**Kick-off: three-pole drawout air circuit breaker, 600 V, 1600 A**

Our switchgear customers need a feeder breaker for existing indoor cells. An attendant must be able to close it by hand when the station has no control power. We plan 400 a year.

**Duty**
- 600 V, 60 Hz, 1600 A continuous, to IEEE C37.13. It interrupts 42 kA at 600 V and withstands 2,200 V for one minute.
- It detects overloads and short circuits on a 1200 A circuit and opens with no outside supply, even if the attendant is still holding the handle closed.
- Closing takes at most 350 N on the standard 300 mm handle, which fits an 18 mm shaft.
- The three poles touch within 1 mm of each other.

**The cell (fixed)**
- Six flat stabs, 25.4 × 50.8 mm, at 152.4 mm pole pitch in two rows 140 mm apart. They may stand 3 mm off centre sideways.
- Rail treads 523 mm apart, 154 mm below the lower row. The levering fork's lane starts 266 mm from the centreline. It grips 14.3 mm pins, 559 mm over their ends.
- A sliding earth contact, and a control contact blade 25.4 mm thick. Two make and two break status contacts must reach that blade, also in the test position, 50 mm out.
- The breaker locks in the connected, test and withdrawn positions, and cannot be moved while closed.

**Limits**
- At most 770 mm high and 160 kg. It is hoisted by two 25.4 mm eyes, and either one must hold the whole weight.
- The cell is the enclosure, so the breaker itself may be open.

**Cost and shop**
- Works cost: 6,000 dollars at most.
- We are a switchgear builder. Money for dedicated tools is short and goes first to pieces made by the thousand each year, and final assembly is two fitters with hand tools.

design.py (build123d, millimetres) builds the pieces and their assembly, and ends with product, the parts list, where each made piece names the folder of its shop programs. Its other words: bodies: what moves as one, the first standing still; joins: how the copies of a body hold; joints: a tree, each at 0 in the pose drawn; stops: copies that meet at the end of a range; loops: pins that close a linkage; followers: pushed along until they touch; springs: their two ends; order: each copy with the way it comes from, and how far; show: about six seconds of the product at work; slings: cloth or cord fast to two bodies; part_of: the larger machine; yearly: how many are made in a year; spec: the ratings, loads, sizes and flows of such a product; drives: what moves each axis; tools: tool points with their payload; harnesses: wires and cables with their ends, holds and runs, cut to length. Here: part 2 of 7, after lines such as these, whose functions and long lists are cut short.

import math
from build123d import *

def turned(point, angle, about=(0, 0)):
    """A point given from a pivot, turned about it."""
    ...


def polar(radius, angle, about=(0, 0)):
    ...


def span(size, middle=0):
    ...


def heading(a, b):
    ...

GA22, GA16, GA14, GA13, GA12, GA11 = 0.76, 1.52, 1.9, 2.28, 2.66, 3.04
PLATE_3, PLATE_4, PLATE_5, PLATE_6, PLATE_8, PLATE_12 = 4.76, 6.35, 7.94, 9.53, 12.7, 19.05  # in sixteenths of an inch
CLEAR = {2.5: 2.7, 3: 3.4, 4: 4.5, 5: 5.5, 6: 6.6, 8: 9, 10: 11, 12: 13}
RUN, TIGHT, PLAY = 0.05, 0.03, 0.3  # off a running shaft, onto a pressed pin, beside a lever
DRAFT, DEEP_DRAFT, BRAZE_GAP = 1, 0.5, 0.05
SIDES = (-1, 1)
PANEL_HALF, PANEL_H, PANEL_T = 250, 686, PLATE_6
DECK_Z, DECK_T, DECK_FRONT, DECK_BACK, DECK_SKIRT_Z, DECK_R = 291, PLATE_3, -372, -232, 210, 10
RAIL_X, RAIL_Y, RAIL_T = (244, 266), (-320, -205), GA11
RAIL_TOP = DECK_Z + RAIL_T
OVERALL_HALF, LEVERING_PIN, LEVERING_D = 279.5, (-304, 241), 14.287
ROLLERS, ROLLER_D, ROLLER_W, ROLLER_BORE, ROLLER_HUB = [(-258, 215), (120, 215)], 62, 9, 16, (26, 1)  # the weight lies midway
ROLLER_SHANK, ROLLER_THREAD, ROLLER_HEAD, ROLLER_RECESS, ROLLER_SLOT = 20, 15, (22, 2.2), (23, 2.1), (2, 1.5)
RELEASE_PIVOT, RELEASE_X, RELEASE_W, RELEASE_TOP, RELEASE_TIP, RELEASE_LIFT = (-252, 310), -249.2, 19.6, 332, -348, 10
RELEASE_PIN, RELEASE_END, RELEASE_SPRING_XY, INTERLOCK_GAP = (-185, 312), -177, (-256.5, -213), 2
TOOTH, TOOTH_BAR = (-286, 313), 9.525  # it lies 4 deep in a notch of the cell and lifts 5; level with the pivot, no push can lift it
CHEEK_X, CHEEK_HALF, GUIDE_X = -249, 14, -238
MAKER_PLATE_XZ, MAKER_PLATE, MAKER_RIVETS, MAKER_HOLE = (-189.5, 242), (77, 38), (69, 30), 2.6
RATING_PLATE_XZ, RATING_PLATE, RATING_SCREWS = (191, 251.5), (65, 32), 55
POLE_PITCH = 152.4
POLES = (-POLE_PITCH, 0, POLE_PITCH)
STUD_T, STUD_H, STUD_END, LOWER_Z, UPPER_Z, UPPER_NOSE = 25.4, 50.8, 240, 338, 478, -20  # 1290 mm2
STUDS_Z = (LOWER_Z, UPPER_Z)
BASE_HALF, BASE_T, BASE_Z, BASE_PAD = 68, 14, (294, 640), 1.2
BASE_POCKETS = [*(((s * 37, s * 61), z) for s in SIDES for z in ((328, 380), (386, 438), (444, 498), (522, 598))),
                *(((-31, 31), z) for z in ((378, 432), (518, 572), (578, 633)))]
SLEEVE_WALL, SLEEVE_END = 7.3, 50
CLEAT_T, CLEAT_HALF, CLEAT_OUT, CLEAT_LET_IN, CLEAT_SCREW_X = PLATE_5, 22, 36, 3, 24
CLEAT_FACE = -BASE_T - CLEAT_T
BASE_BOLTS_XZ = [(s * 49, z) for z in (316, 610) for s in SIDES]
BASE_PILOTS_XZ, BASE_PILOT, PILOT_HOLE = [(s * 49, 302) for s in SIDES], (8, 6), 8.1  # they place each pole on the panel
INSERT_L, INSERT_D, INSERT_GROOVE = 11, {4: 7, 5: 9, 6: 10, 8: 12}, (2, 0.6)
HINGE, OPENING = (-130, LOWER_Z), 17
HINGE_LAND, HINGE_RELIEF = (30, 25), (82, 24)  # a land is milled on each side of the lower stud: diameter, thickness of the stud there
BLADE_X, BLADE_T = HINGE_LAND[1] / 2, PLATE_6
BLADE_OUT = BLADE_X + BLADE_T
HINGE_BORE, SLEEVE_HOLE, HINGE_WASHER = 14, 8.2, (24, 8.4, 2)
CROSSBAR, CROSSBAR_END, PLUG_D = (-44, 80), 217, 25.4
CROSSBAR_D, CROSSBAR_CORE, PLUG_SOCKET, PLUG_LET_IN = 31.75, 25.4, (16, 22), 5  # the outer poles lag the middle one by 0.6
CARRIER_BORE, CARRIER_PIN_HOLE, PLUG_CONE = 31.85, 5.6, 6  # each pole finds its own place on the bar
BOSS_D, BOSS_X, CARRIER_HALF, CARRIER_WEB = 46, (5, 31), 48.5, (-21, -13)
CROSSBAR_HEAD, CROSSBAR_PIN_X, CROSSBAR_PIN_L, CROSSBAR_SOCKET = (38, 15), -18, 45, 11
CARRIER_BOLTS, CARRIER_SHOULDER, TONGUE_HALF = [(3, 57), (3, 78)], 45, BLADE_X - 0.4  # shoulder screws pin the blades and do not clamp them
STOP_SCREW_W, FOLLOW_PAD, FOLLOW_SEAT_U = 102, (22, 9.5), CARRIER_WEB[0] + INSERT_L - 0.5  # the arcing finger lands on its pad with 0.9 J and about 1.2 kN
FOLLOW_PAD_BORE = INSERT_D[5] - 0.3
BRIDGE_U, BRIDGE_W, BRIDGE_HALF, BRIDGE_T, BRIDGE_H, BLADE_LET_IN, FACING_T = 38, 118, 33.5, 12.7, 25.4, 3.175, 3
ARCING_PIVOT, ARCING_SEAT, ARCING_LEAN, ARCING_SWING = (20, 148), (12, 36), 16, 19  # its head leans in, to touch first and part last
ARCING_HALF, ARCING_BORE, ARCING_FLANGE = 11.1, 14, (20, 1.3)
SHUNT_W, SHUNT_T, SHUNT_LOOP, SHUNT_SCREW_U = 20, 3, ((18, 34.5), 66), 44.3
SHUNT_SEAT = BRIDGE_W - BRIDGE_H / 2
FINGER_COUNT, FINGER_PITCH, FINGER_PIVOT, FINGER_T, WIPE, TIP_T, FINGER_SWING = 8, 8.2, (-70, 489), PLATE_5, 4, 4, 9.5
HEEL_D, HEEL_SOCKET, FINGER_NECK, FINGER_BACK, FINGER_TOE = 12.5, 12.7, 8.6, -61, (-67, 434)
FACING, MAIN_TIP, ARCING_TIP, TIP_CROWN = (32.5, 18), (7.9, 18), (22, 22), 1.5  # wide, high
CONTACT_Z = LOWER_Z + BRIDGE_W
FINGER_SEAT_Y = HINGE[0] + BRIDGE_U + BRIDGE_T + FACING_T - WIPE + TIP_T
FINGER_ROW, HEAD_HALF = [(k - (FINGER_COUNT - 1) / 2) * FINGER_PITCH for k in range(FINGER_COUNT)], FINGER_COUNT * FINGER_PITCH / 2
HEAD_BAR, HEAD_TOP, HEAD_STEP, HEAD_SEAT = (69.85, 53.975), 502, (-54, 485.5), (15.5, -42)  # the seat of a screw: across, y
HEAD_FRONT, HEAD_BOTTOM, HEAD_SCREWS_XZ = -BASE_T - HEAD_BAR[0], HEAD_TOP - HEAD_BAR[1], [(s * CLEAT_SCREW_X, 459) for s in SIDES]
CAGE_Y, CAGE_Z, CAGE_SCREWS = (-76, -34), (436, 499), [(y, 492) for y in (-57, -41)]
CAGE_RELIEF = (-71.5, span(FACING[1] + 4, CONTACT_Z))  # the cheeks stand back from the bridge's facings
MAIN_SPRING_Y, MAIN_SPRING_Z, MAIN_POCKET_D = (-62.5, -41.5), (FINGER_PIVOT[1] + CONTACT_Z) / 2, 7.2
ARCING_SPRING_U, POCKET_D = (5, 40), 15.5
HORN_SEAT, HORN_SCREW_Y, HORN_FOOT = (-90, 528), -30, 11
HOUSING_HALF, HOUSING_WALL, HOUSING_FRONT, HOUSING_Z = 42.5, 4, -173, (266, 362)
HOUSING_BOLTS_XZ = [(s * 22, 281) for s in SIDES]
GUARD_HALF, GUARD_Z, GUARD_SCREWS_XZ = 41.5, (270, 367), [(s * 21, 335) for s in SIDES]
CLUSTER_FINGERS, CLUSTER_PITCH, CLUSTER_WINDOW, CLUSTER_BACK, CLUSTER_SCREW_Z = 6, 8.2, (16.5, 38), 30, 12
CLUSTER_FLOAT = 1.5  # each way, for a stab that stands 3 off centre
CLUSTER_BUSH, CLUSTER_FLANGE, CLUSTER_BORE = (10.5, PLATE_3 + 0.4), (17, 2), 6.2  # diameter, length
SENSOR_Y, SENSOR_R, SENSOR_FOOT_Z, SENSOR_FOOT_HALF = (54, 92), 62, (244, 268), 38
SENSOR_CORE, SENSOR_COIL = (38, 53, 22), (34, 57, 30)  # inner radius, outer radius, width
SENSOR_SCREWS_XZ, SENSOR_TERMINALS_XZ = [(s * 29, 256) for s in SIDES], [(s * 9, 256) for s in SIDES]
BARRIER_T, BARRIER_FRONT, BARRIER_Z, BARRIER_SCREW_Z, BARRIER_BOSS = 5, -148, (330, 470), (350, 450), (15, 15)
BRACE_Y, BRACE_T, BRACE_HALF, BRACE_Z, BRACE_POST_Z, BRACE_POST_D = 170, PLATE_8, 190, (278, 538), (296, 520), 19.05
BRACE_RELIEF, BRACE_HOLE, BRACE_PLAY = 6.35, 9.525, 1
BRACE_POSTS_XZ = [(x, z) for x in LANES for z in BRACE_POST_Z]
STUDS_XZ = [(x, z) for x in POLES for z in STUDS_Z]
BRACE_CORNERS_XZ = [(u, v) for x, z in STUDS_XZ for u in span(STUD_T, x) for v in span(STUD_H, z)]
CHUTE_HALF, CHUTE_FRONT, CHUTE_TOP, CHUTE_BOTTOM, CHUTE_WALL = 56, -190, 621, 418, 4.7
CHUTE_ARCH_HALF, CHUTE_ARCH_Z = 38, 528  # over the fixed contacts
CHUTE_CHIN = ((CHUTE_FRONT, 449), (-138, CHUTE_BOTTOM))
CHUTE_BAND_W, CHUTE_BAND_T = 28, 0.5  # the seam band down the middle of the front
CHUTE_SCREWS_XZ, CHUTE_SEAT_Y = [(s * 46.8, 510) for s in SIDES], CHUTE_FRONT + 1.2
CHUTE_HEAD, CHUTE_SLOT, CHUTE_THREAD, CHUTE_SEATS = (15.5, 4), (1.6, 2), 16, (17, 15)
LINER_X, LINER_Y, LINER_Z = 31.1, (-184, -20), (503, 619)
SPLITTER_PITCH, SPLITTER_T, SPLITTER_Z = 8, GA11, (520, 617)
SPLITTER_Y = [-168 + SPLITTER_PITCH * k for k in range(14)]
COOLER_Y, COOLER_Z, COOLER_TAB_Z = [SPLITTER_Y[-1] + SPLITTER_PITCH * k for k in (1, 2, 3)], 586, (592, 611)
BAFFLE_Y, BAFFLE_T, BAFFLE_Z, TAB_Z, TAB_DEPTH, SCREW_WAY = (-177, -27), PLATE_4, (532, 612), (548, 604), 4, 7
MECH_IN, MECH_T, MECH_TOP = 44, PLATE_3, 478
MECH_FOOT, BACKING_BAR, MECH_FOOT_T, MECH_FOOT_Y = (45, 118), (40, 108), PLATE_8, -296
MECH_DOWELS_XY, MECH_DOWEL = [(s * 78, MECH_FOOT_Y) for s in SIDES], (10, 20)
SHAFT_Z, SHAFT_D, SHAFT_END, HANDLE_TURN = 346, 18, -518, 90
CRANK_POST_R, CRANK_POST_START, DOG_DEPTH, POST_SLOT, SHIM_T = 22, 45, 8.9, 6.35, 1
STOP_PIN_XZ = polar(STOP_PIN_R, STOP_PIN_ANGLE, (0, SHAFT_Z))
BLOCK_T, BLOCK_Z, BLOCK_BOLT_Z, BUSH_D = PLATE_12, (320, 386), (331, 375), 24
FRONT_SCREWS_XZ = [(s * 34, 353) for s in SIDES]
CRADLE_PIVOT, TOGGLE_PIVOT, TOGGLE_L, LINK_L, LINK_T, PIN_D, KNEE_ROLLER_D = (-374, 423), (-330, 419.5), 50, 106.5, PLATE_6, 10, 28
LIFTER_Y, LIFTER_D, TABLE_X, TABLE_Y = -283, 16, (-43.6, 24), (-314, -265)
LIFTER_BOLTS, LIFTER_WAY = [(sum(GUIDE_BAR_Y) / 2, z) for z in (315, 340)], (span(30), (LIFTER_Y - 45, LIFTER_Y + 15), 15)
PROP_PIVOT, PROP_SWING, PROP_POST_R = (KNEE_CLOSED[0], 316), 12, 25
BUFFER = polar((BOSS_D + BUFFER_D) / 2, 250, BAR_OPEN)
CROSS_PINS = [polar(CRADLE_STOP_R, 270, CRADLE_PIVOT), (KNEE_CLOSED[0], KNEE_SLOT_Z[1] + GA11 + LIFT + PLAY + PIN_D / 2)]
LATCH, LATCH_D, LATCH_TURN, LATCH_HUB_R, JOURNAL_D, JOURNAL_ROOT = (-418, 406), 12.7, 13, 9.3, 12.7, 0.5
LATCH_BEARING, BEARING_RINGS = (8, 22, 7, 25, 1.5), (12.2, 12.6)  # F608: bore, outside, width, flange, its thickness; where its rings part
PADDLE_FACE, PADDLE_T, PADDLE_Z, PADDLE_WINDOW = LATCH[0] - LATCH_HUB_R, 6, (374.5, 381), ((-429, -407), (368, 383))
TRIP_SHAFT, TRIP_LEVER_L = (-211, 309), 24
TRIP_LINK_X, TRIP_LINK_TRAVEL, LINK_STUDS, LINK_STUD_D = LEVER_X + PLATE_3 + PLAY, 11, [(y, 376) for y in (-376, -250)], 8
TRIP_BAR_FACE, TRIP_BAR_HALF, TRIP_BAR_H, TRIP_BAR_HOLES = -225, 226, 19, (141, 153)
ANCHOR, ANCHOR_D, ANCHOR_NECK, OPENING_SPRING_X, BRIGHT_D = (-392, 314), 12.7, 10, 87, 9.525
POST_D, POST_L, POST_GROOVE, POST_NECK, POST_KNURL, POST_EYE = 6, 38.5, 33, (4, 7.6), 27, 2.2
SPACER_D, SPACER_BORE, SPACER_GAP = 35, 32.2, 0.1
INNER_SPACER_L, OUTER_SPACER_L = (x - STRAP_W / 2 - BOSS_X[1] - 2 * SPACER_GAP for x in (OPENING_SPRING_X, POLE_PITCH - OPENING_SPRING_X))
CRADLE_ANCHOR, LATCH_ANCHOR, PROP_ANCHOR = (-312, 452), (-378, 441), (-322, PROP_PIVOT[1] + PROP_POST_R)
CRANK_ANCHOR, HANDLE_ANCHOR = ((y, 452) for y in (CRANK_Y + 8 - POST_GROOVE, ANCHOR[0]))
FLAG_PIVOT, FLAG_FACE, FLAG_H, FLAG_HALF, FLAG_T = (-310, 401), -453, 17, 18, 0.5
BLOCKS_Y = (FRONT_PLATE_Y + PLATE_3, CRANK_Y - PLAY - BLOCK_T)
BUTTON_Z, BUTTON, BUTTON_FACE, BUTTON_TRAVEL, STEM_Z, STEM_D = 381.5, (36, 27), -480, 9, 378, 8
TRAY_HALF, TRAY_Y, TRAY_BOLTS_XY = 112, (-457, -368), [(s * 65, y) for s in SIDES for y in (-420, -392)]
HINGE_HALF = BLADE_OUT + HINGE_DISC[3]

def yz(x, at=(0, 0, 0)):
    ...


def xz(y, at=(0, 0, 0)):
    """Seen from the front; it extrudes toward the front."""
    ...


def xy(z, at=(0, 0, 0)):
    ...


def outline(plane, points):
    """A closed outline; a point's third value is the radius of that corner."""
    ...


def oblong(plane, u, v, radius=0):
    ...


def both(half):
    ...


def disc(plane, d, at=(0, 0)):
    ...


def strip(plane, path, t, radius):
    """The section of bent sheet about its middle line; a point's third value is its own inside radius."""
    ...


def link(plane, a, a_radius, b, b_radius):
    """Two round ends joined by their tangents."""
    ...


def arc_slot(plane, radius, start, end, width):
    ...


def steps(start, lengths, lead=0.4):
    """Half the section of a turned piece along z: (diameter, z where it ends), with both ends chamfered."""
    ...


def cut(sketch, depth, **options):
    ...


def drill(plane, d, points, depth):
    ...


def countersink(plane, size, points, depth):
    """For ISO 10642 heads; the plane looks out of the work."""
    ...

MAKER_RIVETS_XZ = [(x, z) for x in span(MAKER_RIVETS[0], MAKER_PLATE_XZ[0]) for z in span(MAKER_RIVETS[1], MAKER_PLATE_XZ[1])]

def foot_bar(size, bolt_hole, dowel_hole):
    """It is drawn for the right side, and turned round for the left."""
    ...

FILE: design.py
def make_right_rail():
    at, h = (RAIL_X[1], RAIL_Y[0], DECK_Z), RAIL_T / 2
    with BuildPart() as rail:
        extrude(strip(xz(RAIL_Y[1], at), [(RAIL_X[0], DECK_Z + h), (RAIL_X[1] - h, DECK_Z + h), (RAIL_X[1] - h, DECK_SKIRT_Z + 10)], RAIL_T, RAIL_T), RAIL_Y[1] - RAIL_Y[0])
        drill(yz(RAIL_X[1], at), 14.5, [LEVERING_PIN], -RAIL_T)
        drill(yz(RAIL_X[1], at), ROLLER_D + 6, ROLLERS[:1], -RAIL_T)
    return rail.part


def make_left_rail():
    left = mirror(make_right_rail(), Plane.YZ)
    with BuildPart() as rail:
        add(left)
        drill(xy(DECK_Z, (-RAIL_X[1], RAIL_Y[0], DECK_Z)), POST_D, [RELEASE_SPRING_XY], RAIL_T)
    return rail.part


def make_levering_pin():
    with BuildPart() as pin:
        revolve(steps(0, [(LEVERING_D, OVERALL_HALF - PANEL_HALF)], 1))
    return pin.part


def make_roller_stud(slotted=True):
    """Its slotted head lies in the roller's recess."""
    neck = ROLLER_W - ROLLER_RECESS[1] + PLAY
    top = neck + ROLLER_HEAD[1]
    with BuildPart() as stud:
        revolve(steps(-ROLLER_SHANK, [(10, 0), (ROLLER_BORE - RUN, neck), (ROLLER_HEAD[0], top)], 0.8))
        if slotted:
            cut(oblong(xy(top), both(ROLLER_HEAD[0]), span(ROLLER_SLOT[0])), -ROLLER_SLOT[1])
    return stud.part


def make_roller():
    with BuildPart() as roller:
        revolve(steps(ROLLER_HUB[1], [(ROLLER_D, ROLLER_W)], 0.5))
        extrude(disc(xy(0), ROLLER_HUB[0]), ROLLER_HUB[1])
        drill(xy(ROLLER_W), ROLLER_RECESS[0], [(0, 0)], -ROLLER_RECESS[1])
        drill(xy(0), ROLLER_BORE, [(0, 0)], ROLLER_W)
    return roller.part


def make_earth_shoe():
    """Wipes the cell's earth bar before the clusters touch. The upright's side leg keeps it from turning."""
    with BuildPart() as shoe:
        extrude(strip(yz(0), [(PLATE_3 / 2, -12), (PLATE_3 / 2, 30), (110, 30)], PLATE_3, PLATE_3), 10.5, both=True)
        drill(xz(0), CLEAR[10], [(0, 0)], -PLATE_3)
    return shoe.part


def make_maker_plate():
    face = xz(0, (MAKER_PLATE_XZ[0], 0, MAKER_PLATE_XZ[1]))
    with BuildPart() as plate:
        extrude(oblong(xz(0), span(MAKER_PLATE[0]), span(MAKER_PLATE[1]), 1), GA22)
        drill(face, MAKER_HOLE, MAKER_RIVETS_XZ, GA22)
    return plate.part


def make_rating_plate():
    with BuildPart() as plate:
        extrude(oblong(xz(0), span(RATING_PLATE[0]), span(RATING_PLATE[1]), 1), GA22)
        drill(xz(0), CLEAR[4], [(x, 0) for x in span(RATING_SCREWS)], GA22)
    return plate.part


# Drawout latch: its tooth holds the breaker both ways. Lifting the lever first trips the breaker, then frees the tooth from the cell's rail
def make_release_lever():
    at, h = (RELEASE_X, *RELEASE_PIVOT), GA14 / 2
    outer, top, low = RELEASE_X - RELEASE_W, RELEASE_TOP, RAIL_TOP
    with BuildPart() as lever:
        extrude(strip(xz(RELEASE_END, at), [(outer + h, low), (outer + h, top - h), (RELEASE_X - h, top - h), (RELEASE_X - h, low)], GA14, GA14), RELEASE_END - RELEASE_TIP)
        under = [(RELEASE_TIP, 270), (RELEASE_TIP, top - 6), (-262, 302), (RELEASE_END, 304), (RELEASE_END, 270)]
        cut(outline(yz(RELEASE_X, at), under), -RELEASE_W)
        cut(oblong(yz(RELEASE_X, at), span(TOOTH_BAR + 0.2, TOOTH[0]), (low, TOOTH[1] + TOOTH_BAR / 2)), -RELEASE_W)
        cut(oblong(xy(top, at), (outer - 5, outer + 3 * GA14), (RELEASE_PIN[0] - 13, RELEASE_END + 5), 1), -60)  # lets a socket onto the interlock screw
        drill(yz(RELEASE_X, at), 8.2, [RELEASE_PIVOT], -RELEASE_W)
        drill(yz(RELEASE_X, at), 6.1, [RELEASE_PIN], -GA14)
    return lever.part


def make_release_tooth():
    with BuildPart() as tooth:
        extrude(oblong(yz(0), span(TOOTH_BAR), span(TOOTH_BAR)), OVERALL_HALF + RELEASE_X)
    return tooth.part


def make_release_block():
    """Stands inside the lever, astride the cheek's foot, and takes the force of racking from the pivot"""
    low, arch = RAIL_TOP - RELEASE_PIVOT[1], CHEEK_HALF + 1
    half = [(arch, low + GA12 + 1, 1.5), (arch, low), (arch + 10, low), (arch + 10, low + 8, 3), (8, 10, 6)]
    with BuildPart() as block:
        extrude(outline(yz(0), half + [(-p[0], *p[1:]) for p in half[::-1]]), PLATE_8 / 2, both=True)
        drill(yz(-PLATE_8 / 2), 8.1, [(0, 0)], PLATE_8)
    return block.part


def make_release_cheek():
    at, h = (CHEEK_X, *RELEASE_PIVOT), GA12 / 2
    with BuildPart() as cheek:
        extrude(strip(xz(RELEASE_PIVOT[0], at), [(CHEEK_X - 11, RAIL_TOP + h), (CHEEK_X + h, RAIL_TOP + h), (CHEEK_X + h, 323)], GA12, GA12), CHEEK_HALF, both=True)
        drill(yz(CHEEK_X, at), 6.2, [RELEASE_PIVOT], GA12)
    return cheek.part


def make_release_guide():
    at, h = (GUIDE_X, DECK_BACK, DECK_Z), GA14 / 2
    pivot, rest = yz(GUIDE_X, at) * Pos(*RELEASE_PIVOT), heading(RELEASE_PIVOT, RELEASE_PIN)
    with BuildPart() as guide:
        extrude(strip(xz(RELEASE_END, at), [(-210, DECK_Z + h), (GUIDE_X + h, DECK_Z + h), (GUIDE_X + h, 340), (-258, 340), (-258, 334)], GA14, GA14), 100)
        cut(oblong(yz(GUIDE_X + GA14, at), (-290, RELEASE_END - 70), (302, 350), 3), -30)
        cut(oblong(yz(GUIDE_X, at), (DECK_BACK, RELEASE_END + 5), (DECK_Z - 5, 298), 2), 30)
        extrude(outline(yz(GUIDE_X, at), [(-215, 298), (-195, DECK_Z, 4), (RELEASE_END, DECK_Z, 3), (RELEASE_END, 298)]), GA14)
        cut(outline(yz(GUIDE_X + GA14, at), [(-231, 345), (-231, 335, 1), (RELEASE_END, 326), (RELEASE_END, 345)]), -30)
        cut(arc_slot(pivot, math.dist(RELEASE_PIVOT, RELEASE_PIN), rest - RELEASE_LIFT + 0.2, rest - 0.2, CLEAR[6]), GA14)  # its ends stop the lever
    return guide.part


# Poles
def insert_section(d):
    """A knurl keeps a brass insert from turning in its moulding, a groove from pulling out."""
    low, high = span(INSERT_GROOVE[0], -INSERT_L / 2)
    return steps(-INSERT_L, [(INSERT_D[d], low), (INSERT_D[d] - 2 * INSERT_GROOVE[1], high), (INSERT_D[d], 0)], 0.2)


def insert_room(d):
    with BuildPart() as room:
        revolve(insert_section(d))
        extrude(disc(xy(0), INSERT_D[d]), -1)
    return room.part


def mould_in(d, plane, points):
    """Leaves room for inserts; the plane looks out of the moulding."""
    room = insert_room(d)
    add([plane * Pos(*point) * room for point in points], mode=Mode.SUBTRACT)


def from_behind(plane):
    """The same plane from its other side, for patterns that are alike left and right."""
    return Plane(plane.origin, x_dir=-plane.x_dir, z_dir=-plane.z_dir)


def make_pole_base():
    at = (0, 0, LOWER_Z)
    back, front = xz(0, at), xz(-BASE_T, at)
    with BuildPart() as base:
        extrude(oblong(back, both(BASE_HALF), BASE_Z, 6), BASE_T, taper=DRAFT)
        cut([oblong(back, x, z, 4) for x, z in BASE_POCKETS], BASE_T / 2, taper=2 * DRAFT)
        for s in SIDES:  # ribs that locate the chute and lengthen the creepage between poles
            extrude(oblong(front, span(6, s * 61), (BASE_Z[0] + 50, BASE_Z[1] - 6), 2), 22, taper=DRAFT)
        extrude([disc(front, 14, point) for point in CHUTE_SCREWS_XZ], BASE_PAD, taper=DRAFT)
        for z in STUDS_Z:  # the sleeve's end steadies the stud
            extrude(oblong(back, span(STUD_T + 2 * SLEEVE_WALL), span(STUD_H + 2 * SLEEVE_WALL, z), 6), -SLEEVE_END, taper=DRAFT)
            cut(oblong(xz(SLEEVE_END, at), span(STUD_T + 0.3), span(STUD_H + 0.3, z), 0.3), BASE_T + SLEEVE_END, taper=-DEEP_DRAFT)
        extrude([disc(back, BASE_PILOT[0], point) for point in BASE_PILOTS_XZ], -BASE_PILOT[1], taper=DEEP_DRAFT)
        mould_in(8, front, [*((s * CLEAT_SCREW_X, LOWER_Z) for s in SIDES), *HEAD_SCREWS_XZ])
        mould_in(8, from_behind(back), BASE_BOLTS_XZ)
        mould_in(6, front.offset(BASE_PAD), CHUTE_SCREWS_XZ)
    return base.part


def make_insert(d):
    with BuildPart() as insert:
        revolve(insert_section(d))
        drill(xy(0), d, [(0, 0)], -INSERT_L)
    return insert.part


def cluster_holes():
    drill(xz(STUD_END), 6, [(0, s * CLUSTER_SCREW_Z) for s in SIDES], 18)


def make_stud_cleat():
    """Let into the side of a stud and brazed; it is screwed to the pole base"""
    root = STUD_T / 2 - CLEAT_LET_IN
    half = [(root, CLEAT_HALF), (CLEAT_OUT - 9, CLEAT_HALF, 4), (CLEAT_OUT, CLEAT_HALF - 9, 4)]
    with BuildPart() as cleat:
        extrude(outline(xz(0), half + [(p[0], -p[1], *p[2:]) for p in half[::-1]]), CLEAT_T)
        countersink(xz(-CLEAT_T), 8, [(CLEAT_SCREW_X, 0)], CLEAT_T)
    return cleat.part


def make_lower_stud():
    side, r = yz(-STUD_T / 2), STUD_H / 2
    with BuildPart() as stud:
        extrude(outline(side, [(STUD_END, -r), (STUD_END, r), (HINGE[0] - r, r, r), (HINGE[0] - r, -r, r)]), STUD_T)
        drill(side, HINGE_BORE, [(HINGE[0], 0)], STUD_T)
        for s in SIDES:
            cut(oblong(yz(s * STUD_T / 2), (CLEAT_FACE - BRAZE_GAP, BRAZE_GAP - BASE_T), span(STUD_H)), -s * CLEAT_LET_IN)
            relief, land = (disc(yz(s * STUD_T / 2), d, (HINGE[0], 0)) for d, _ in (HINGE_RELIEF, HINGE_LAND))
            cut(relief, s * (HINGE_LAND[1] - STUD_T) / 2)
            cut(relief - land, s * (HINGE_RELIEF[1] - STUD_T) / 2)
        cluster_holes()
    return stud.part


def make_upper_stud():
    with BuildPart() as stud:
        extrude(oblong(yz(-STUD_T / 2), (UPPER_NOSE, STUD_END), span(STUD_H)), STUD_T)
        cluster_holes()
    return stud.part


HEAD_AT = (0, *FINGER_PIVOT)


def make_contact_head():
    """Brazed on the upper stud. The fingers' heels slide into its socket from the side"""
    side, wall, (y, z) = yz(-HEAD_HALF, HEAD_AT), xz(HEAD_STEP[0], HEAD_AT), HEAD_STEP
    with BuildPart() as head:
        extrude(outline(side, [(-BASE_T, HEAD_BOTTOM), (-BASE_T, HEAD_TOP), (HEAD_FRONT, HEAD_TOP), (HEAD_FRONT, z), (y, z), (y, HEAD_BOTTOM)]), 2 * HEAD_HALF)
        drill(side, HEEL_SOCKET, [FINGER_PIVOT], 2 * HEAD_HALF)
        cut(oblong(xz(-BASE_T, HEAD_AT), span(STUD_T + 2 * BRAZE_GAP), (HEAD_BOTTOM, HEAD_TOP)), -BASE_T - UPPER_NOSE)
        drill(wall, MAIN_POCKET_D, [(x, MAIN_SPRING_Z) for x in FINGER_ROW], y - MAIN_SPRING_Y[1])
        drill(wall, CLEAR[8], HEAD_SCREWS_XZ, y + BASE_T)
        drill(wall, HEAD_SEAT[0], HEAD_SCREWS_XZ, y - HEAD_SEAT[1])
        drill(xy(HEAD_TOP, HEAD_AT), 8, [(0, HORN_SCREW_Y)], -19)
        for s in SIDES:
            drill(yz(s * HEAD_HALF, HEAD_AT), 4, CAGE_SCREWS, -s * 11)
    return head.part


def make_finger_cage():
    """Its cheeks keep the fingers in their socket, and their toes rest on its floor while the breaker is open"""
    (front, back), (low, high), x = CAGE_Y, CAGE_Z, HEAD_HALF + GA14 / 2
    root, floor, tab = low + 4 * GA14, low + GA14 / 2, 2 * CAGE_SCREWS[0][1] - high
    relief, (under, over) = CAGE_RELIEF
    with BuildPart() as cage:
        extrude(strip(xz(FINGER_TOE[0], HEAD_AT), [(-x, root), (-x, floor), (x, floor), (x, root)], GA14, GA14), FINGER_TOE[0] - front)
        for s in SIDES:
            side = yz(s * HEAD_HALF, HEAD_AT)
            extrude(outline(side, [(front, root), (FINGER_BACK + 2, root, 3), (back, tab, 6), (back, high, 3), (front, high, 3), (front, over + 7, 3),
                                   (relief, over + 2, 3), (relief, under, 2)]), s * GA14)
            drill(side, CLEAR[4], CAGE_SCREWS, s * GA14)
    return cage.part


def make_main_finger():
    """Its round heel carries the current. It lies only 10 behind the tip's face, so the tip rolls on the bridge and cannot stub."""
    side, (front, back), (toe, low) = yz(-FINGER_T / 2, HEAD_AT), span(FINGER_NECK, FINGER_PIVOT[0]), FINGER_TOE
    neck, shoulder = FINGER_PIVOT[1] - 7, MAIN_SPRING_Z + 6
    with BuildPart() as finger:
        extrude(outline(side, [(front, FINGER_PIVOT[1]), (front, neck, 2), (FINGER_SEAT_Y, shoulder, 2), (FINGER_SEAT_Y, CONTACT_Z - 11, 2), (toe, low + 7, 2), (toe, low, 2),
                               (FINGER_BACK, low, 2), (FINGER_BACK, shoulder, 2), (back, neck, 2), (back, FINGER_PIVOT[1])]), FINGER_T)
        extrude(disc(side, HEEL_D, FINGER_PIVOT), FINGER_T)
        cut(oblong(side, (MAIN_SPRING_Y[0], HEAD_STEP[0]), span(MAIN_POCKET_D + 1, MAIN_SPRING_Z), 0.5), FINGER_T)
    return finger.part


def crowned_tip(width, height):
    edge = TIP_CROWN - TIP_T
    with BuildPart() as tip:
        with BuildSketch(Plane.YZ):
            with BuildLine():
                Polyline((edge, height / 2), (0, height / 2), (0, -height / 2), (edge, -height / 2))
                ThreePointArc((edge, -height / 2), (-TIP_T, 0), (edge, height / 2))
            make_face()
        extrude(amount=width / 2, both=True)
    return tip.part


def make_main_tip():
    return crowned_tip(*MAIN_TIP)


def make_arcing_tip():
    return crowned_tip(*ARCING_TIP)


def make_arc_horn():
    at, (y, z), foot, back = (0, HORN_SCREW_Y, HEAD_TOP), HORN_SEAT, HEAD_TOP + HORN_FOOT, UPPER_NOSE - 0.5
    with BuildPart() as horn:
        extrude(outline(yz(0, at), [(back, HEAD_TOP), (back, foot), (-66, foot, 7), (-66, 534, 7), (-52, 548, 7), (-38, 574, 2), (-44, 578, 2), (-60, 554, 10),
                                    (y, z + 12), (y, z - 12), (y + 12, HEAD_TOP)]), ARCING_HALF, both=True)
        drill(xy(0), CLEAR[8], [(0, 0)], HORN_FOOT)
    return horn.part


def make_contact_arm():
    side = yz(-BLADE_T / 2)
    with BuildPart() as blade:
        extrude(outline(side, [(-22, -22, 20), (22, -22, 20), (BRIDGE_U, 98, 10), (BRIDGE_U, 161, 8), (10, 161, 10), (CARRIER_WEB[1], 112, 10),
                               (CARRIER_WEB[1], 36, 10), (-22, 14, 20)]), BLADE_T)
        drill(side, HINGE_BORE, [(0, 0)], BLADE_T)
        drill(side, 8.1, [*CARRIER_BOLTS, ARCING_PIVOT], BLADE_T)
    return blade.part


def make_contact_bridge():
    back = xz(-BLADE_LET_IN)
    with BuildPart() as bridge:
        extrude(oblong(back, both(BRIDGE_HALF), span(BRIDGE_H)), -BRIDGE_T - BLADE_LET_IN)
        cut([oblong(back, (s * (BLADE_X - BRAZE_GAP), s * (BLADE_OUT + BRAZE_GAP)), span(BRIDGE_H)) for s in SIDES], -BLADE_LET_IN)
        drill(back, POCKET_D, [(0, 0)], BRIDGE_U - BLADE_LET_IN - ARCING_SPRING_U[1])
        drill(xy(-BRIDGE_H / 2), 6, [(0, SHUNT_SCREW_U - BRIDGE_U)], 21)
    return bridge.part


def make_bridge_facing():
    with BuildPart() as facing:
        extrude(oblong(xz(0), span(FACING[0]), span(FACING[1]), 1), -FACING_T)
    return facing.part


def make_arcing_finger():
    side, (u, w) = yz(0), ARCING_SEAT
    head = [(*turned(point, -ARCING_LEAN), *point[2:]) for point in ((u, 12, 7), (u, w + 12), (1, 59, 3), (-6, 50, 5))]
    with BuildPart() as finger:
        extrude(outline(side, [(-21, -56, 2), (-11, -56, 2), (-11, -16, 7), (12, -10, 6), *head, (-21, -14, 10)]), ARCING_HALF, both=True)
        drill(yz(-ARCING_HALF), ARCING_BORE, [(0, 0)], 2 * ARCING_HALF)
        drill(xz(ARCING_SPRING_U[0] - ARCING_PIVOT[0]), POCKET_D, [(0, BRIDGE_W - ARCING_PIVOT[1])], -5)
    return finger.part


def make_follow_pad():
    """Stops the arcing finger's tail, and spreads the blow over the carrier's web. It grips the insert's end, and the screw's tip only keeps it captive"""
    return sleeve(FOLLOW_PAD[0], FOLLOW_PAD_BORE, FOLLOW_PAD[1])


def make_arcing_bush():
    """Two meet in the arcing finger. They hold the blades apart against the bolt, and keep the current out of the pivot"""
    with BuildPart() as bush:
        revolve(steps(0, [ARCING_FLANGE, (ARCING_BORE - 2 * RUN, BLADE_X)], 0.2))
        drill(xy(0), SLEEVE_HOLE, [(0, 0)], BLADE_X)
    return bush.part


def make_arcing_shunt():
    """Braid from the arcing finger's tail to the bridge. A fault current spreads its loop, which presses the arcing tips together"""
    ((front, back), low), tail, seat = SHUNT_LOOP, ARCING_PIVOT[0] - 11 + SHUNT_T / 2, SHUNT_SEAT - SHUNT_T / 2
    with BuildPart() as shunt:
        extrude(strip(yz(0), [(tail, 109), (tail, 92), (front, 84), (front, low), (back, low), (back, seat, 2), (BRIDGE_U + BRIDGE_T, seat)], SHUNT_T, 5),
                SHUNT_W / 2, both=True)
        drill(xy(SHUNT_SEAT), CLEAR[6], [(0, SHUNT_SCREW_U)], -SHUNT_T)
    return shunt.part


def make_hinge_sleeve():
    return turned_ring(HINGE_BORE - 2 * RUN, SLEEVE_HOLE, 2 * HINGE_HALF)


def carrier_cores():
    """A boss's bore as it is moulded, and the two holes that keep its walls even"""
    outside = yz(CARRIER_HALF)
    with BuildPart() as cores:
        extrude(disc(outside, CROSSBAR_D - 0.4, CROSSBAR), BOSS_X[0] - CARRIER_HALF, taper=DEEP_DRAFT)
        extrude([disc(outside, 7, (CARRIER_WEB[0] - 4.5, w)) for w in span(30, CROSSBAR[1])], BOSS_X[0] + 5 - CARRIER_HALF, taper=DEEP_DRAFT)
    return cores.part


def carrier_boss():
    nose, (low, high), cores = CROSSBAR[0] - BOSS_D / 2, span(BOSS_D, CROSSBAR[1]), carrier_cores()
    flare = (CARRIER_WEB[0] - CROSSBAR[0]) * math.tan(math.radians(DRAFT))
    with BuildPart() as boss:
        extrude(link(yz(BOSS_X[0]), CROSSBAR, BOSS_D / 2, (CARRIER_WEB[0], CROSSBAR[1]), BOSS_D / 2 + flare), BOSS_X[1] - BOSS_X[0])
        extrude(oblong(xz(CARRIER_WEB[0]), BOSS_X, (low - 5, high + 5)), CARRIER_WEB[0] - nose + 1, taper=DEEP_DRAFT, mode=Mode.INTERSECT)
        add(cores, mode=Mode.SUBTRACT)
    return boss.part


def make_carrier(machined=True):
    face, web, boss = xz(CARRIER_WEB[0]), CARRIER_WEB[1] - CARRIER_WEB[0], carrier_boss()
    with BuildPart() as carrier:
        add(boss)
        mirror(about=Plane.YZ)
        extrude(oblong(face, both(CARRIER_HALF), (42, 114), 3), -web, taper=DRAFT)
        extrude([oblong(face, (s * CARRIER_HALF, s * (CARRIER_HALF - 5)), (14, 47), 2) for s in SIDES], -15, taper=DRAFT)
        for u, w in CARRIER_BOLTS:  # tongues between the blades
            extrude(outline(yz(0), [(CARRIER_WEB[1], w - 8.5), (u + 10, w - 8, 7), (u + 10, w + 8, 7), (CARRIER_WEB[1], w + 8.5)]), TONGUE_HALF, both=True)
            for s in SIDES:
                cut(disc(yz(s * TONGUE_HALF), 6, (CARRIER_WEB[1] + 3.5, w)), -s * 10, taper=DRAFT)
        drill(yz(-TONGUE_HALF), 8.2, CARRIER_BOLTS, 2 * TONGUE_HALF)
        extrude(disc(face, FOLLOW_PAD[0] + 0.5, (0, STOP_SCREW_W)), CARRIER_WEB[0] - FOLLOW_SEAT_U, taper=DRAFT)
        mould_in(5, face, [(0, STOP_SCREW_W)])
        if machined:
            drill(yz(-CARRIER_HALF), CARRIER_BORE, [CROSSBAR], 2 * CARRIER_HALF)
            drill(xy(CROSSBAR[1] - BOSS_D), CARRIER_PIN_HOLE, [(CROSSBAR_PIN_X, CROSSBAR[0])], 2 * BOSS_D)
    return carrier.part


CROSSBAR_NECK = -POLE_PITCH - BOSS_X[1] - PLAY
SLEEVE_D, SLEEVE_BORE, SLEEVE_X = CROSSBAR_D - 2 * RUN, CROSSBAR_CORE + 2 * RUN, (CROSSBAR_NECK - CROSSBAR_SOCKET, POLE_PITCH + BOSS_X[1] - PLUG_CONE)
CORE_X = (SLEEVE_X[0], SLEEVE_X[1] - PLUG_LET_IN)


def make_crossbar_sleeve():
    with BuildPart() as tube:
        extrude(disc(yz(SLEEVE_X[0]), SLEEVE_D), SLEEVE_X[1] - SLEEVE_X[0])
        drill(yz(SLEEVE_X[0]), SLEEVE_BORE, [(0, 0)], SLEEVE_X[1] - SLEEVE_X[0])
        drill(xy(-SLEEVE_D), 5, [(x + CROSSBAR_PIN_X, 0) for x in POLES], 2 * SLEEVE_D)
    return tube.part

def make_crossbar_head():
    r, length, bore = CROSSBAR_HEAD[0] / 2, CROSSBAR_HEAD[1], CROSSBAR_D / 2
    with BuildPart() as head:
        revolve(outline(Plane.XZ, [(0, CROSSBAR_SOCKET), (bore, CROSSBAR_SOCKET), (bore, 0), (r, 0), (r, length, 2), (0, length)]))
    return head.part


def make_crossbar_plug():
    """Covers the steel core's end, and reaches out to the actuator's reset finger. Its cone leads the bar through carriers, links and spacers."""
    head, spigot, r = CROSSBAR_END - CORE_X[1], PLUG_SOCKET[1] - 2, PLUG_SOCKET[0] / 2 - RUN
    with BuildPart() as plug:
        revolve(outline(Plane.XZ, [(0, -spigot), (r, -spigot, 0.8), (r, 0), (PLUG_D / 2, 0), (PLUG_D / 2, PLUG_LET_IN), (SLEEVE_D / 2, PLUG_LET_IN),
                                   (SLEEVE_D / 2, PLUG_LET_IN + 1), (PLUG_D / 2, PLUG_LET_IN + PLUG_CONE), (PLUG_D / 2, head, 2), (0, head)]))
    return plug.part


def make_crossbar_core():
    with BuildPart() as core:
        extrude(disc(yz(CORE_X[0]), CROSSBAR_CORE), CORE_X[1] - CORE_X[0])
        drill(xy(-CROSSBAR_CORE), 5, [(x + CROSSBAR_PIN_X, 0) for x in POLES], 2 * CROSSBAR_CORE)
        drill(yz(CORE_X[1]), PLUG_SOCKET[0], [(0, 0)], -PLUG_SOCKET[1])
    return core.part


# Spacers keep the spring straps and the switch link in their places, and double the insulation between the poles
def make_outer_spacer():
    return sleeve(SPACER_D, SPACER_BORE, OUTER_SPACER_L)


def make_inner_spacer():
    return sleeve(SPACER_D, SPACER_BORE, INNER_SPACER_L)


def make_link_spacer():
    return sleeve(SPACER_D, SPACER_BORE, INNER_SPACER_L - LINK_T - PLAY)


HOUSING_STEP = (-BASE_T - 1, BASE_Z[0] - 1)


def housing_section(plane):
    (low, high), half = HOUSING_Z, HOUSING_HALF - (HOUSING_Z[1] - HOUSING_Z[0]) * math.tan(math.radians(DRAFT))
    return outline(plane, [(-half, low, 5), (half, low, 5), (HOUSING_HALF, high), (-HOUSING_HALF, high)])


def make_hinge_housing():
    at, (low, high), (y, z), seat = (0, 0, LOWER_Z), HOUSING_Z, HOUSING_STEP, INSERT_L + 2
    floor = low + HOUSING_WALL
    with BuildPart() as housing:
        extrude(housing_section(xz(0, at)), -HOUSING_FRONT)
        cut(outline(yz(0, at), [(0, z), (y, z), (y - 1.5, high), (0, high)]), HOUSING_HALF, both=True)
        cut(oblong(xy(high, at), both(HOUSING_HALF - HOUSING_WALL), (HOUSING_FRONT + HOUSING_WALL, 1 - seat), 2), floor - high, taper=DRAFT)
        for x, top in GUARD_SCREWS_XZ:  # ribs round the guard's inserts
            extrude(oblong(xy(floor, at), span(20, x), (HOUSING_FRONT + 1, HOUSING_FRONT + seat + 1.5), 3), top + 9 - floor, taper=DRAFT)
        mould_in(8, from_behind(xz(0, at)), HOUSING_BOLTS_XZ)
        mould_in(6, xz(HOUSING_FRONT, at), GUARD_SCREWS_XZ)
    return housing.part


def make_pole_guard():
    face, top = xz(0, (0, 0, LOWER_Z)), GUARD_Z[1]
    with BuildPart() as guard:
        extrude(oblong(face, both(GUARD_HALF), GUARD_Z, 2), PLATE_3)
        cut([oblong(face, span(10, x), span(31, z), 5) for x, z in GUARD_SCREWS_XZ], PLATE_3)
        cut([oblong(face, both(11), (top - 6, top + 6), 3.5), oblong(face, both(10), (280, 321), 6)], PLATE_3)
    return guard.part


def make_phase_barrier():
    """Keeps the gas that blows out under one chute from the next pole"""
    at, (d, length) = (0, 0, BARRIER_Z[0]), BARRIER_BOSS
    with BuildPart() as barrier:
        extrude(outline(yz(0, at), [(1, BARRIER_Z[0]), (1, BARRIER_Z[1]), (BARRIER_FRONT, BARRIER_Z[1], 12), (BARRIER_FRONT, BARRIER_Z[0], 12)]),
                BARRIER_T / 2, both=True, taper=2 * DRAFT)
        split(bisect_by=xz(0))
        for z in BARRIER_SCREW_Z:
            revolve(outline(xy(z, at), [(0, 0), (d / 2, 0), (d / 2, -length, 3), (1, -length - d / 2), (0, -length - d / 2)]), Axis((0, 0, z - at[2]), (0, 1, 0)))
        mould_in(5, from_behind(xz(0, at)), [(0, z) for z in BARRIER_SCREW_Z])
    return barrier.part


def stud_window(face, x, z, radius=0):
    return oblong(face, span(STUD_T + BRACE_PLAY, x), span(STUD_H + BRACE_PLAY, z), radius)


def make_stud_brace():
    """At 42 kA the studs push each other sideways with 12 kN a metre"""
    face = xz(0, (0, 0, LOWER_Z))
    with BuildPart() as brace:
        extrude(oblong(face, both(BRACE_HALF), BRACE_Z, 12), -BRACE_T)
        cut([stud_window(face, x, z) for x, z in STUDS_XZ], -BRACE_T)
        drill(face, BRACE_RELIEF, BRACE_CORNERS_XZ, -BRACE_T)
        drill(face, BRACE_HOLE, BRACE_POSTS_XZ, -BRACE_T)
    return brace.part


def make_brace_post():
    length = BRACE_Y - PANEL_T
    with BuildPart() as post:
        revolve(steps(0, [(BRACE_POST_D, length)], 0.8))
        for z, s in zip((length, 0), SIDES):
            drill(xy(z), 8, [(0, 0)], s * 20)
    return post.part


# Finger clusters: each takes a cell stab 25.4 thick and 50.8 high
def make_cluster_frame():
    """It floats sideways on two bushes, so the springs of both rows bear on each other and the fingers follow the stab."""
    slot = (CLUSTER_BUSH[0] + PLAY) / 2
    with BuildPart() as frame:
        extrude(oblong(xz(0), both(46), both(33), 6), -PLATE_3)
        for s in SIDES:
            cut(oblong(xz(0), [s * x for x in CLUSTER_WINDOW], span(CLUSTER_FINGERS * CLUSTER_PITCH)), -PLATE_3)
            cut(link(xz(0), (-CLUSTER_FLOAT, s * CLUSTER_SCREW_Z), slot, (CLUSTER_FLOAT, s * CLUSTER_SCREW_Z), slot), -PLATE_3)
    return frame.part


def make_cluster_bush():
    """The screw clamps it on the stud's end; the frame stays loose under its flange."""
    top = CLUSTER_BUSH[1] + CLUSTER_FLANGE[1]
    with BuildPart() as bush:
        revolve(steps(0, [CLUSTER_BUSH, (CLUSTER_FLANGE[0], top)], 0.2))
        drill(xy(0), CLUSTER_BORE, [(0, 0)], top)
    return bush.part


def make_cluster_finger():
    face, notch = STUD_T / 2, PLATE_3 / 2 + 0.15
    half = [(CLUSTER_WINDOW[0] + 1, notch, 1), (face + 1.8, notch, 0.5), (face + 1.8, 25, 4), (face, 30, 4), (face, 38, 4), (face + 6, 48, 4), (CLUSTER_BACK + 3, 48, 4),
            (CLUSTER_BACK + 3, 28, 1), (CLUSTER_BACK, 28, 1)]
    with BuildPart() as finger:
        extrude(outline(xy(0), half + [(p[0], -p[1], *p[2:]) for p in half[::-1]]), PLATE_5 / 2, both=True)
    return finger.part


def make_cluster_spring():
    """Slit into a tongue for each finger, and bent 1.5 higher than it sits."""
    low, high = CLUSTER_BACK + GA22 / 2, CLUSTER_WINDOW[1] - GA22 / 2
    slits = [(k - CLUSTER_FINGERS / 2) * CLUSTER_PITCH for k in range(1, CLUSTER_FINGERS)]
    with BuildPart() as leaf:
        extrude(strip(xy(0), [(low, -27), (low, -23), (high, -4), (high, 4), (low, 23), (low, 27)], GA22, 4), CLUSTER_FINGERS * CLUSTER_PITCH / 2 - 0.15, both=True)
        for s in SIDES:
            flank = Plane((high, s * 4, 0), x_dir=(low - high, s * 19, 0), z_dir=(19, s * (high - low), 0))
            cut([link(flank, (5, z), 0.5, (30, z), 0.5) for z in slits], 4, both=True)
    return leaf.part


# Current sensors, 1200 A to 5 A
def ring_section(inner, outer, width):
    return oblong(Plane.XY, (inner, outer), span(width))


def make_sensor_core():
    with BuildPart() as core:
        revolve(ring_section(*SENSOR_CORE), Axis.Y)
    return core.part


def make_sensor_winding():
    with BuildPart() as winding:
        revolve(ring_section(*SENSOR_COIL), Axis.Y)
        revolve(ring_section(*SENSOR_CORE), Axis.Y, mode=Mode.SUBTRACT)
        drill(xy(-SENSOR_R), LEAD_D, [(s * LEAD_X, 0) for s in SIDES], SENSOR_R - SENSOR_CORE[0])
    return winding.part


LEAD_D, LEAD_R, LEAD_X = 2, 3, SENSOR_TERMINALS_XZ[1][0]
LEAD_TOP, LEAD_Z = -SENSOR_CORE[1] - 1, SENSOR_TERMINALS_XZ[1][1] + 3 - LOWER_Z


def make_sensor_lead(longer=0):
    with BuildPart() as lead:
        with BuildLine(Plane.YZ):
            FilletPolyline((0, LEAD_TOP + longer), (0, LEAD_Z), ((SENSOR_Y[1] - SENSOR_Y[0]) / 2 - INSERT_L + longer, LEAD_Z), radius=LEAD_R)
        sweep(disc(xy(LEAD_TOP + longer), LEAD_D))
    return lead.part


def make_sensor_body():
    at = (0, sum(SENSOR_Y) / 2, LOWER_Z)
    back, width = xz(SENSOR_Y[1], at), SENSOR_Y[1] - SENSOR_Y[0]
    lead = make_sensor_lead(1)
    with BuildPart() as body:
        extrude(disc(back, 2 * SENSOR_R, (0, LOWER_Z)), width)
        extrude(oblong(back, both(SENSOR_FOOT_HALF), (SENSOR_FOOT_Z[0], LOWER_Z), 4), width)
        extrude(oblong(back, both(SENSOR_FOOT_HALF), SENSOR_FOOT_Z, 4), SENSOR_Y[1] - PANEL_T)
        cut(oblong(back, span(STUD_T + 2), span(STUD_H + 2, LOWER_Z), 1), width)  # CT window, 2 over its bar
        revolve(ring_section(*SENSOR_COIL), Axis.Y, mode=Mode.SUBTRACT)
        with Locations([(s * LEAD_X, 0, 0) for s in SIDES]):
            add(lead, mode=Mode.SUBTRACT)
        drill(back, CLEAR[6], SENSOR_SCREWS_XZ, SENSOR_Y[1])
        mould_in(4, from_behind(back), SENSOR_TERMINALS_XZ)
    return body.part


# Arc chutes
CHUTE_AT = (0, -BASE_T, CHUTE_TOP)


def chute_hollow():
    top, inner, front, back = xy(CHUTE_TOP, CHUTE_AT), both(CHUTE_HALF - CHUTE_WALL), CHUTE_FRONT + CHUTE_WALL, -BASE_T - CHUTE_WALL
    with BuildPart() as hollow:
        extrude(oblong(top, inner, (front, back)), LINER_Z[0] - CHUTE_TOP, taper=DEEP_DRAFT)
        extrude(oblong(top, inner, (front + 2, back - 2)), CHUTE_BOTTOM - CHUTE_TOP, taper=DEEP_DRAFT)  # leaves a ledge under each end of the liners
    return hollow.part


def make_chute_shell(machined=True):
    back, hollow = xz(-BASE_T, CHUTE_AT), chute_hollow()
    ((chin_y, chin_z), heel), arch = CHUTE_CHIN, CHUTE_ARCH_HALF + 2
    with BuildPart() as shell:
        extrude(oblong(xy(CHUTE_TOP, CHUTE_AT), both(CHUTE_HALF), (CHUTE_FRONT, -BASE_T), 4), CHUTE_BOTTOM - CHUTE_TOP, taper=DEEP_DRAFT)
        band = oblong(xy(CHUTE_TOP, CHUTE_AT), span(CHUTE_BAND_W), (CHUTE_FRONT - CHUTE_BAND_T, CHUTE_FRONT + CHUTE_WALL))
        extrude(band, chin_z - CHUTE_TOP, taper=DEEP_DRAFT)
        add(hollow, mode=Mode.SUBTRACT)
        cut(outline(yz(0, CHUTE_AT), [(chin_y, chin_z + 30), (chin_y + 1.5, chin_z, 14), heel, (chin_y - 5, heel[1]), (chin_y - 5, chin_z + 30)]), CHUTE_HALF, both=True)
        cut(outline(back, [(-arch, CHUTE_BOTTOM), (arch, CHUTE_BOTTOM), (CHUTE_ARCH_HALF, CHUTE_ARCH_Z, 5), (-CHUTE_ARCH_HALF, CHUTE_ARCH_Z, 5)]), 12)
        if machined:
            drill(back, CLEAR[6], CHUTE_SCREWS_XZ, -BASE_T - CHUTE_FRONT)
            drill(xz(CHUTE_SEAT_Y, CHUTE_AT), CHUTE_SEATS[0], CHUTE_SCREWS_XZ, 3)
            drill(back, CHUTE_SEATS[1], CHUTE_SCREWS_XZ, BASE_PAD)
    return shell.part


def make_right_liner():
    at = (LINER_X, LINER_Y[1], LINER_Z[0])
    inside = yz(LINER_X, at)
    with BuildPart() as liner:
        extrude(oblong(inside, LINER_Y, LINER_Z), PLATE_12)
        for places, t, (low, high) in ((SPLITTER_Y, SPLITTER_T + PLAY, TAB_Z), (COOLER_Y, SPLITTER_T + PLAY, COOLER_TAB_Z), (BAFFLE_Y, BAFFLE_T + PLAY, BAFFLE_Z)):
            cut([link(inside, (y, low), t / 2, (y, high), t / 2) for y in places], TAB_DEPTH)
        cut(oblong(yz(LINER_X + PLATE_12, at), LINER_Y, span(CLEAR[6], CHUTE_SCREWS_XZ[0][1])), -SCREW_WAY)
    return liner.part


def make_left_liner():
    return mirror(make_right_liner(), Plane.YZ)


def chute_plate(low, tabs, notch=()):
    edge, tab = LINER_X - 0.1, LINER_X + TAB_DEPTH - 0.1
    half = [*notch, (edge, low, 2), (edge, tabs[0], 1), (tab, tabs[0], 1.5), (tab, tabs[1], 1.5), (edge, tabs[1], 1), (edge, SPLITTER_Z[1], 2)]
    with BuildPart() as plate:
        extrude(outline(xz(0, (0, 0, TAB_Z[0])), half + [(-p[0], *p[1:]) for p in half[::-1]]), SPLITTER_T / 2, both=True)
    return plate.part


def make_splitter_plate():
    notch = [(2, 596, 1.5), (2, 584, 6), (17, 556, 6), (17, SPLITTER_Z[0], 2)]  # draws the arc in
    return chute_plate(SPLITTER_Z[0], TAB_Z, notch)


def make_cooler_plate():
    """Stands over the horn, and cools the gas that rises there."""
    return chute_plate(COOLER_Z, COOLER_TAB_Z)


def make_end_baffle():
    with BuildPart() as baffle:  # its corners reach into the round ends of the liners' grooves
        extrude(oblong(xz(0, (0, 0, TAB_Z[0])), both(LINER_X + TAB_DEPTH - 0.1), (BAFFLE_Z[0] - 0.9, BAFFLE_Z[1] + 0.7), 1), BAFFLE_T / 2, both=True)
    return baffle.part


CHUTE_SCREW_L = -BASE_T - BASE_PAD - CHUTE_SEAT_Y + 9.4


def make_chute_screw():
    (head, height), tip = CHUTE_HEAD, -CHUTE_SCREW_L
    with BuildPart() as screw:
        revolve(outline(Plane.XZ, [(0, tip), (2.3, tip), (3, tip + 0.7), (3, 0, 0.25), (head / 2, 0, 0.4), (head / 2, height, 2), (0, height)]))
        cut(oblong(xy(height), both(head), span(CHUTE_SLOT[0])), -CHUTE_SLOT[1])
    return screw.part


# Mechanism
BLOCK_BOLTS = [(y + BLOCK_T / 2, z) for y in BLOCKS_Y for z in BLOCK_BOLT_Z]
PROP_POST = polar(PROP_POST_R, 90, PROP_PIVOT)


def side_plate(s):
    at, h, web = (s * MECH_IN, LIFTER_Y, DECK_Z), MECH_T / 2, s * (MECH_IN + MECH_T / 2)
    side, t, low, high = yz(s * MECH_IN, at), s * MECH_T, DECK_Z + 12, MECH_TOP - 13
    sole = [(y, DECK_Z + 5, 2) for y in span(MECH_FOOT[1], MECH_FOOT_Y)]  # leaves room for the foot's lower fillet weld
    notch = [(-231, low, 2), (TRIP_BAR_FACE, 314), (TRIP_BAR_FACE, 325, 1.5), (-216, 325, 1.5), (-220.5, 311, 5), (-220.5, 297, 8)]  # the trip bar rests in it
    with BuildPart() as plate:
        extrude(outline(side, [(BLOCKS_Y[0], BLOCK_Z[0] - 2, 2), (-400, low, 10), *sole, *notch, (-196, 297, 8), (-196, 380, 6),
                               (-218, 386, 8), (-262, high, 12), (-434, high), (-434, 390, 4), (BLOCKS_Y[0], 388, 2)]), t)
        extrude(strip(xz(-380, at), [(web, high), (web, MECH_TOP - h), (s * 76, MECH_TOP - h)], MECH_T, MECH_T), 54)
        drill(xy(MECH_TOP, at), CLEAR[5], [p for p in TRAY_BOLTS_XY if p[0] * s > 0], -MECH_T)
        drill(side, CLEAR[8], BLOCK_BOLTS + LIFTER_BOLTS, t)
        drill(side, CLEAR[6], CROSS_PINS, t)
        drill(side, JOURNAL_D, [CRADLE_PIVOT, BUFFER], t)
        drill(side, LATCH_BEARING[1], [LATCH], t)
        drill(side, ANCHOR_D, [ANCHOR], t)
        drill(side, BRIGHT_D, [TRIP_SHAFT], t)
        drill(side, 8.1, [PROP_PIVOT], t)
        drill(side, POST_D, [PROP_ANCHOR], t)
        cut(link(side, PROP_POST, 3.2, polar(PROP_POST_R, 90 - PROP_SWING, PROP_PIVOT), 3.2), t)
        if s < 0:
            drill(side, POST_D, [CRADLE_ANCHOR, FLAG_PIVOT], t)
        else:
            drill(side, POST_D, [CRANK_ANCHOR, HANDLE_ANCHOR, LATCH_ANCHOR, *LINK_STUDS], t)
            cut(oblong(side, *PADDLE_WINDOW, 1), t)
    return plate.part


def make_left_plate():
    return side_plate(-1)


def make_right_plate():
    return side_plate(1)


def make_mechanism_foot():
    return foot_bar(MECH_FOOT, 10, MECH_DOWEL[0])


def bearing_block(front):
    at = (0, 0, SHAFT_Z)
    face = xz(0, at)
    with BuildPart() as block:
        extrude(oblong(face, both(MECH_IN), BLOCK_Z), -BLOCK_T)
        drill(xz(0), BUSH_D, [(0, 0)], -BLOCK_T)
        for s in SIDES:
            drill(yz(s * MECH_IN, at), 8, [(BLOCK_T / 2, z) for z in BLOCK_BOLT_Z], -s * 16)
        if front:
            drill(face, STEM_D, [(0, STEM_Z)], -BLOCK_T)
            drill(face, 11.5, [(0, STEM_Z)], -4)
            drill(face, 6, FRONT_SCREWS_XZ, -BLOCK_T)
            drill(face, PIN_D, [STOP_PIN_XZ], -BLOCK_T)
        else:
            cut(arc_slot(xz(0), CRANK_POST_R, CRANK_POST_START - HANDLE_TURN - 2, CRANK_POST_START + 2, POST_SLOT), -BLOCK_T)  # for the crank's spring post
    return block.part


def make_front_block():
    return bearing_block(True)


def make_rear_block():
    return bearing_block(False)
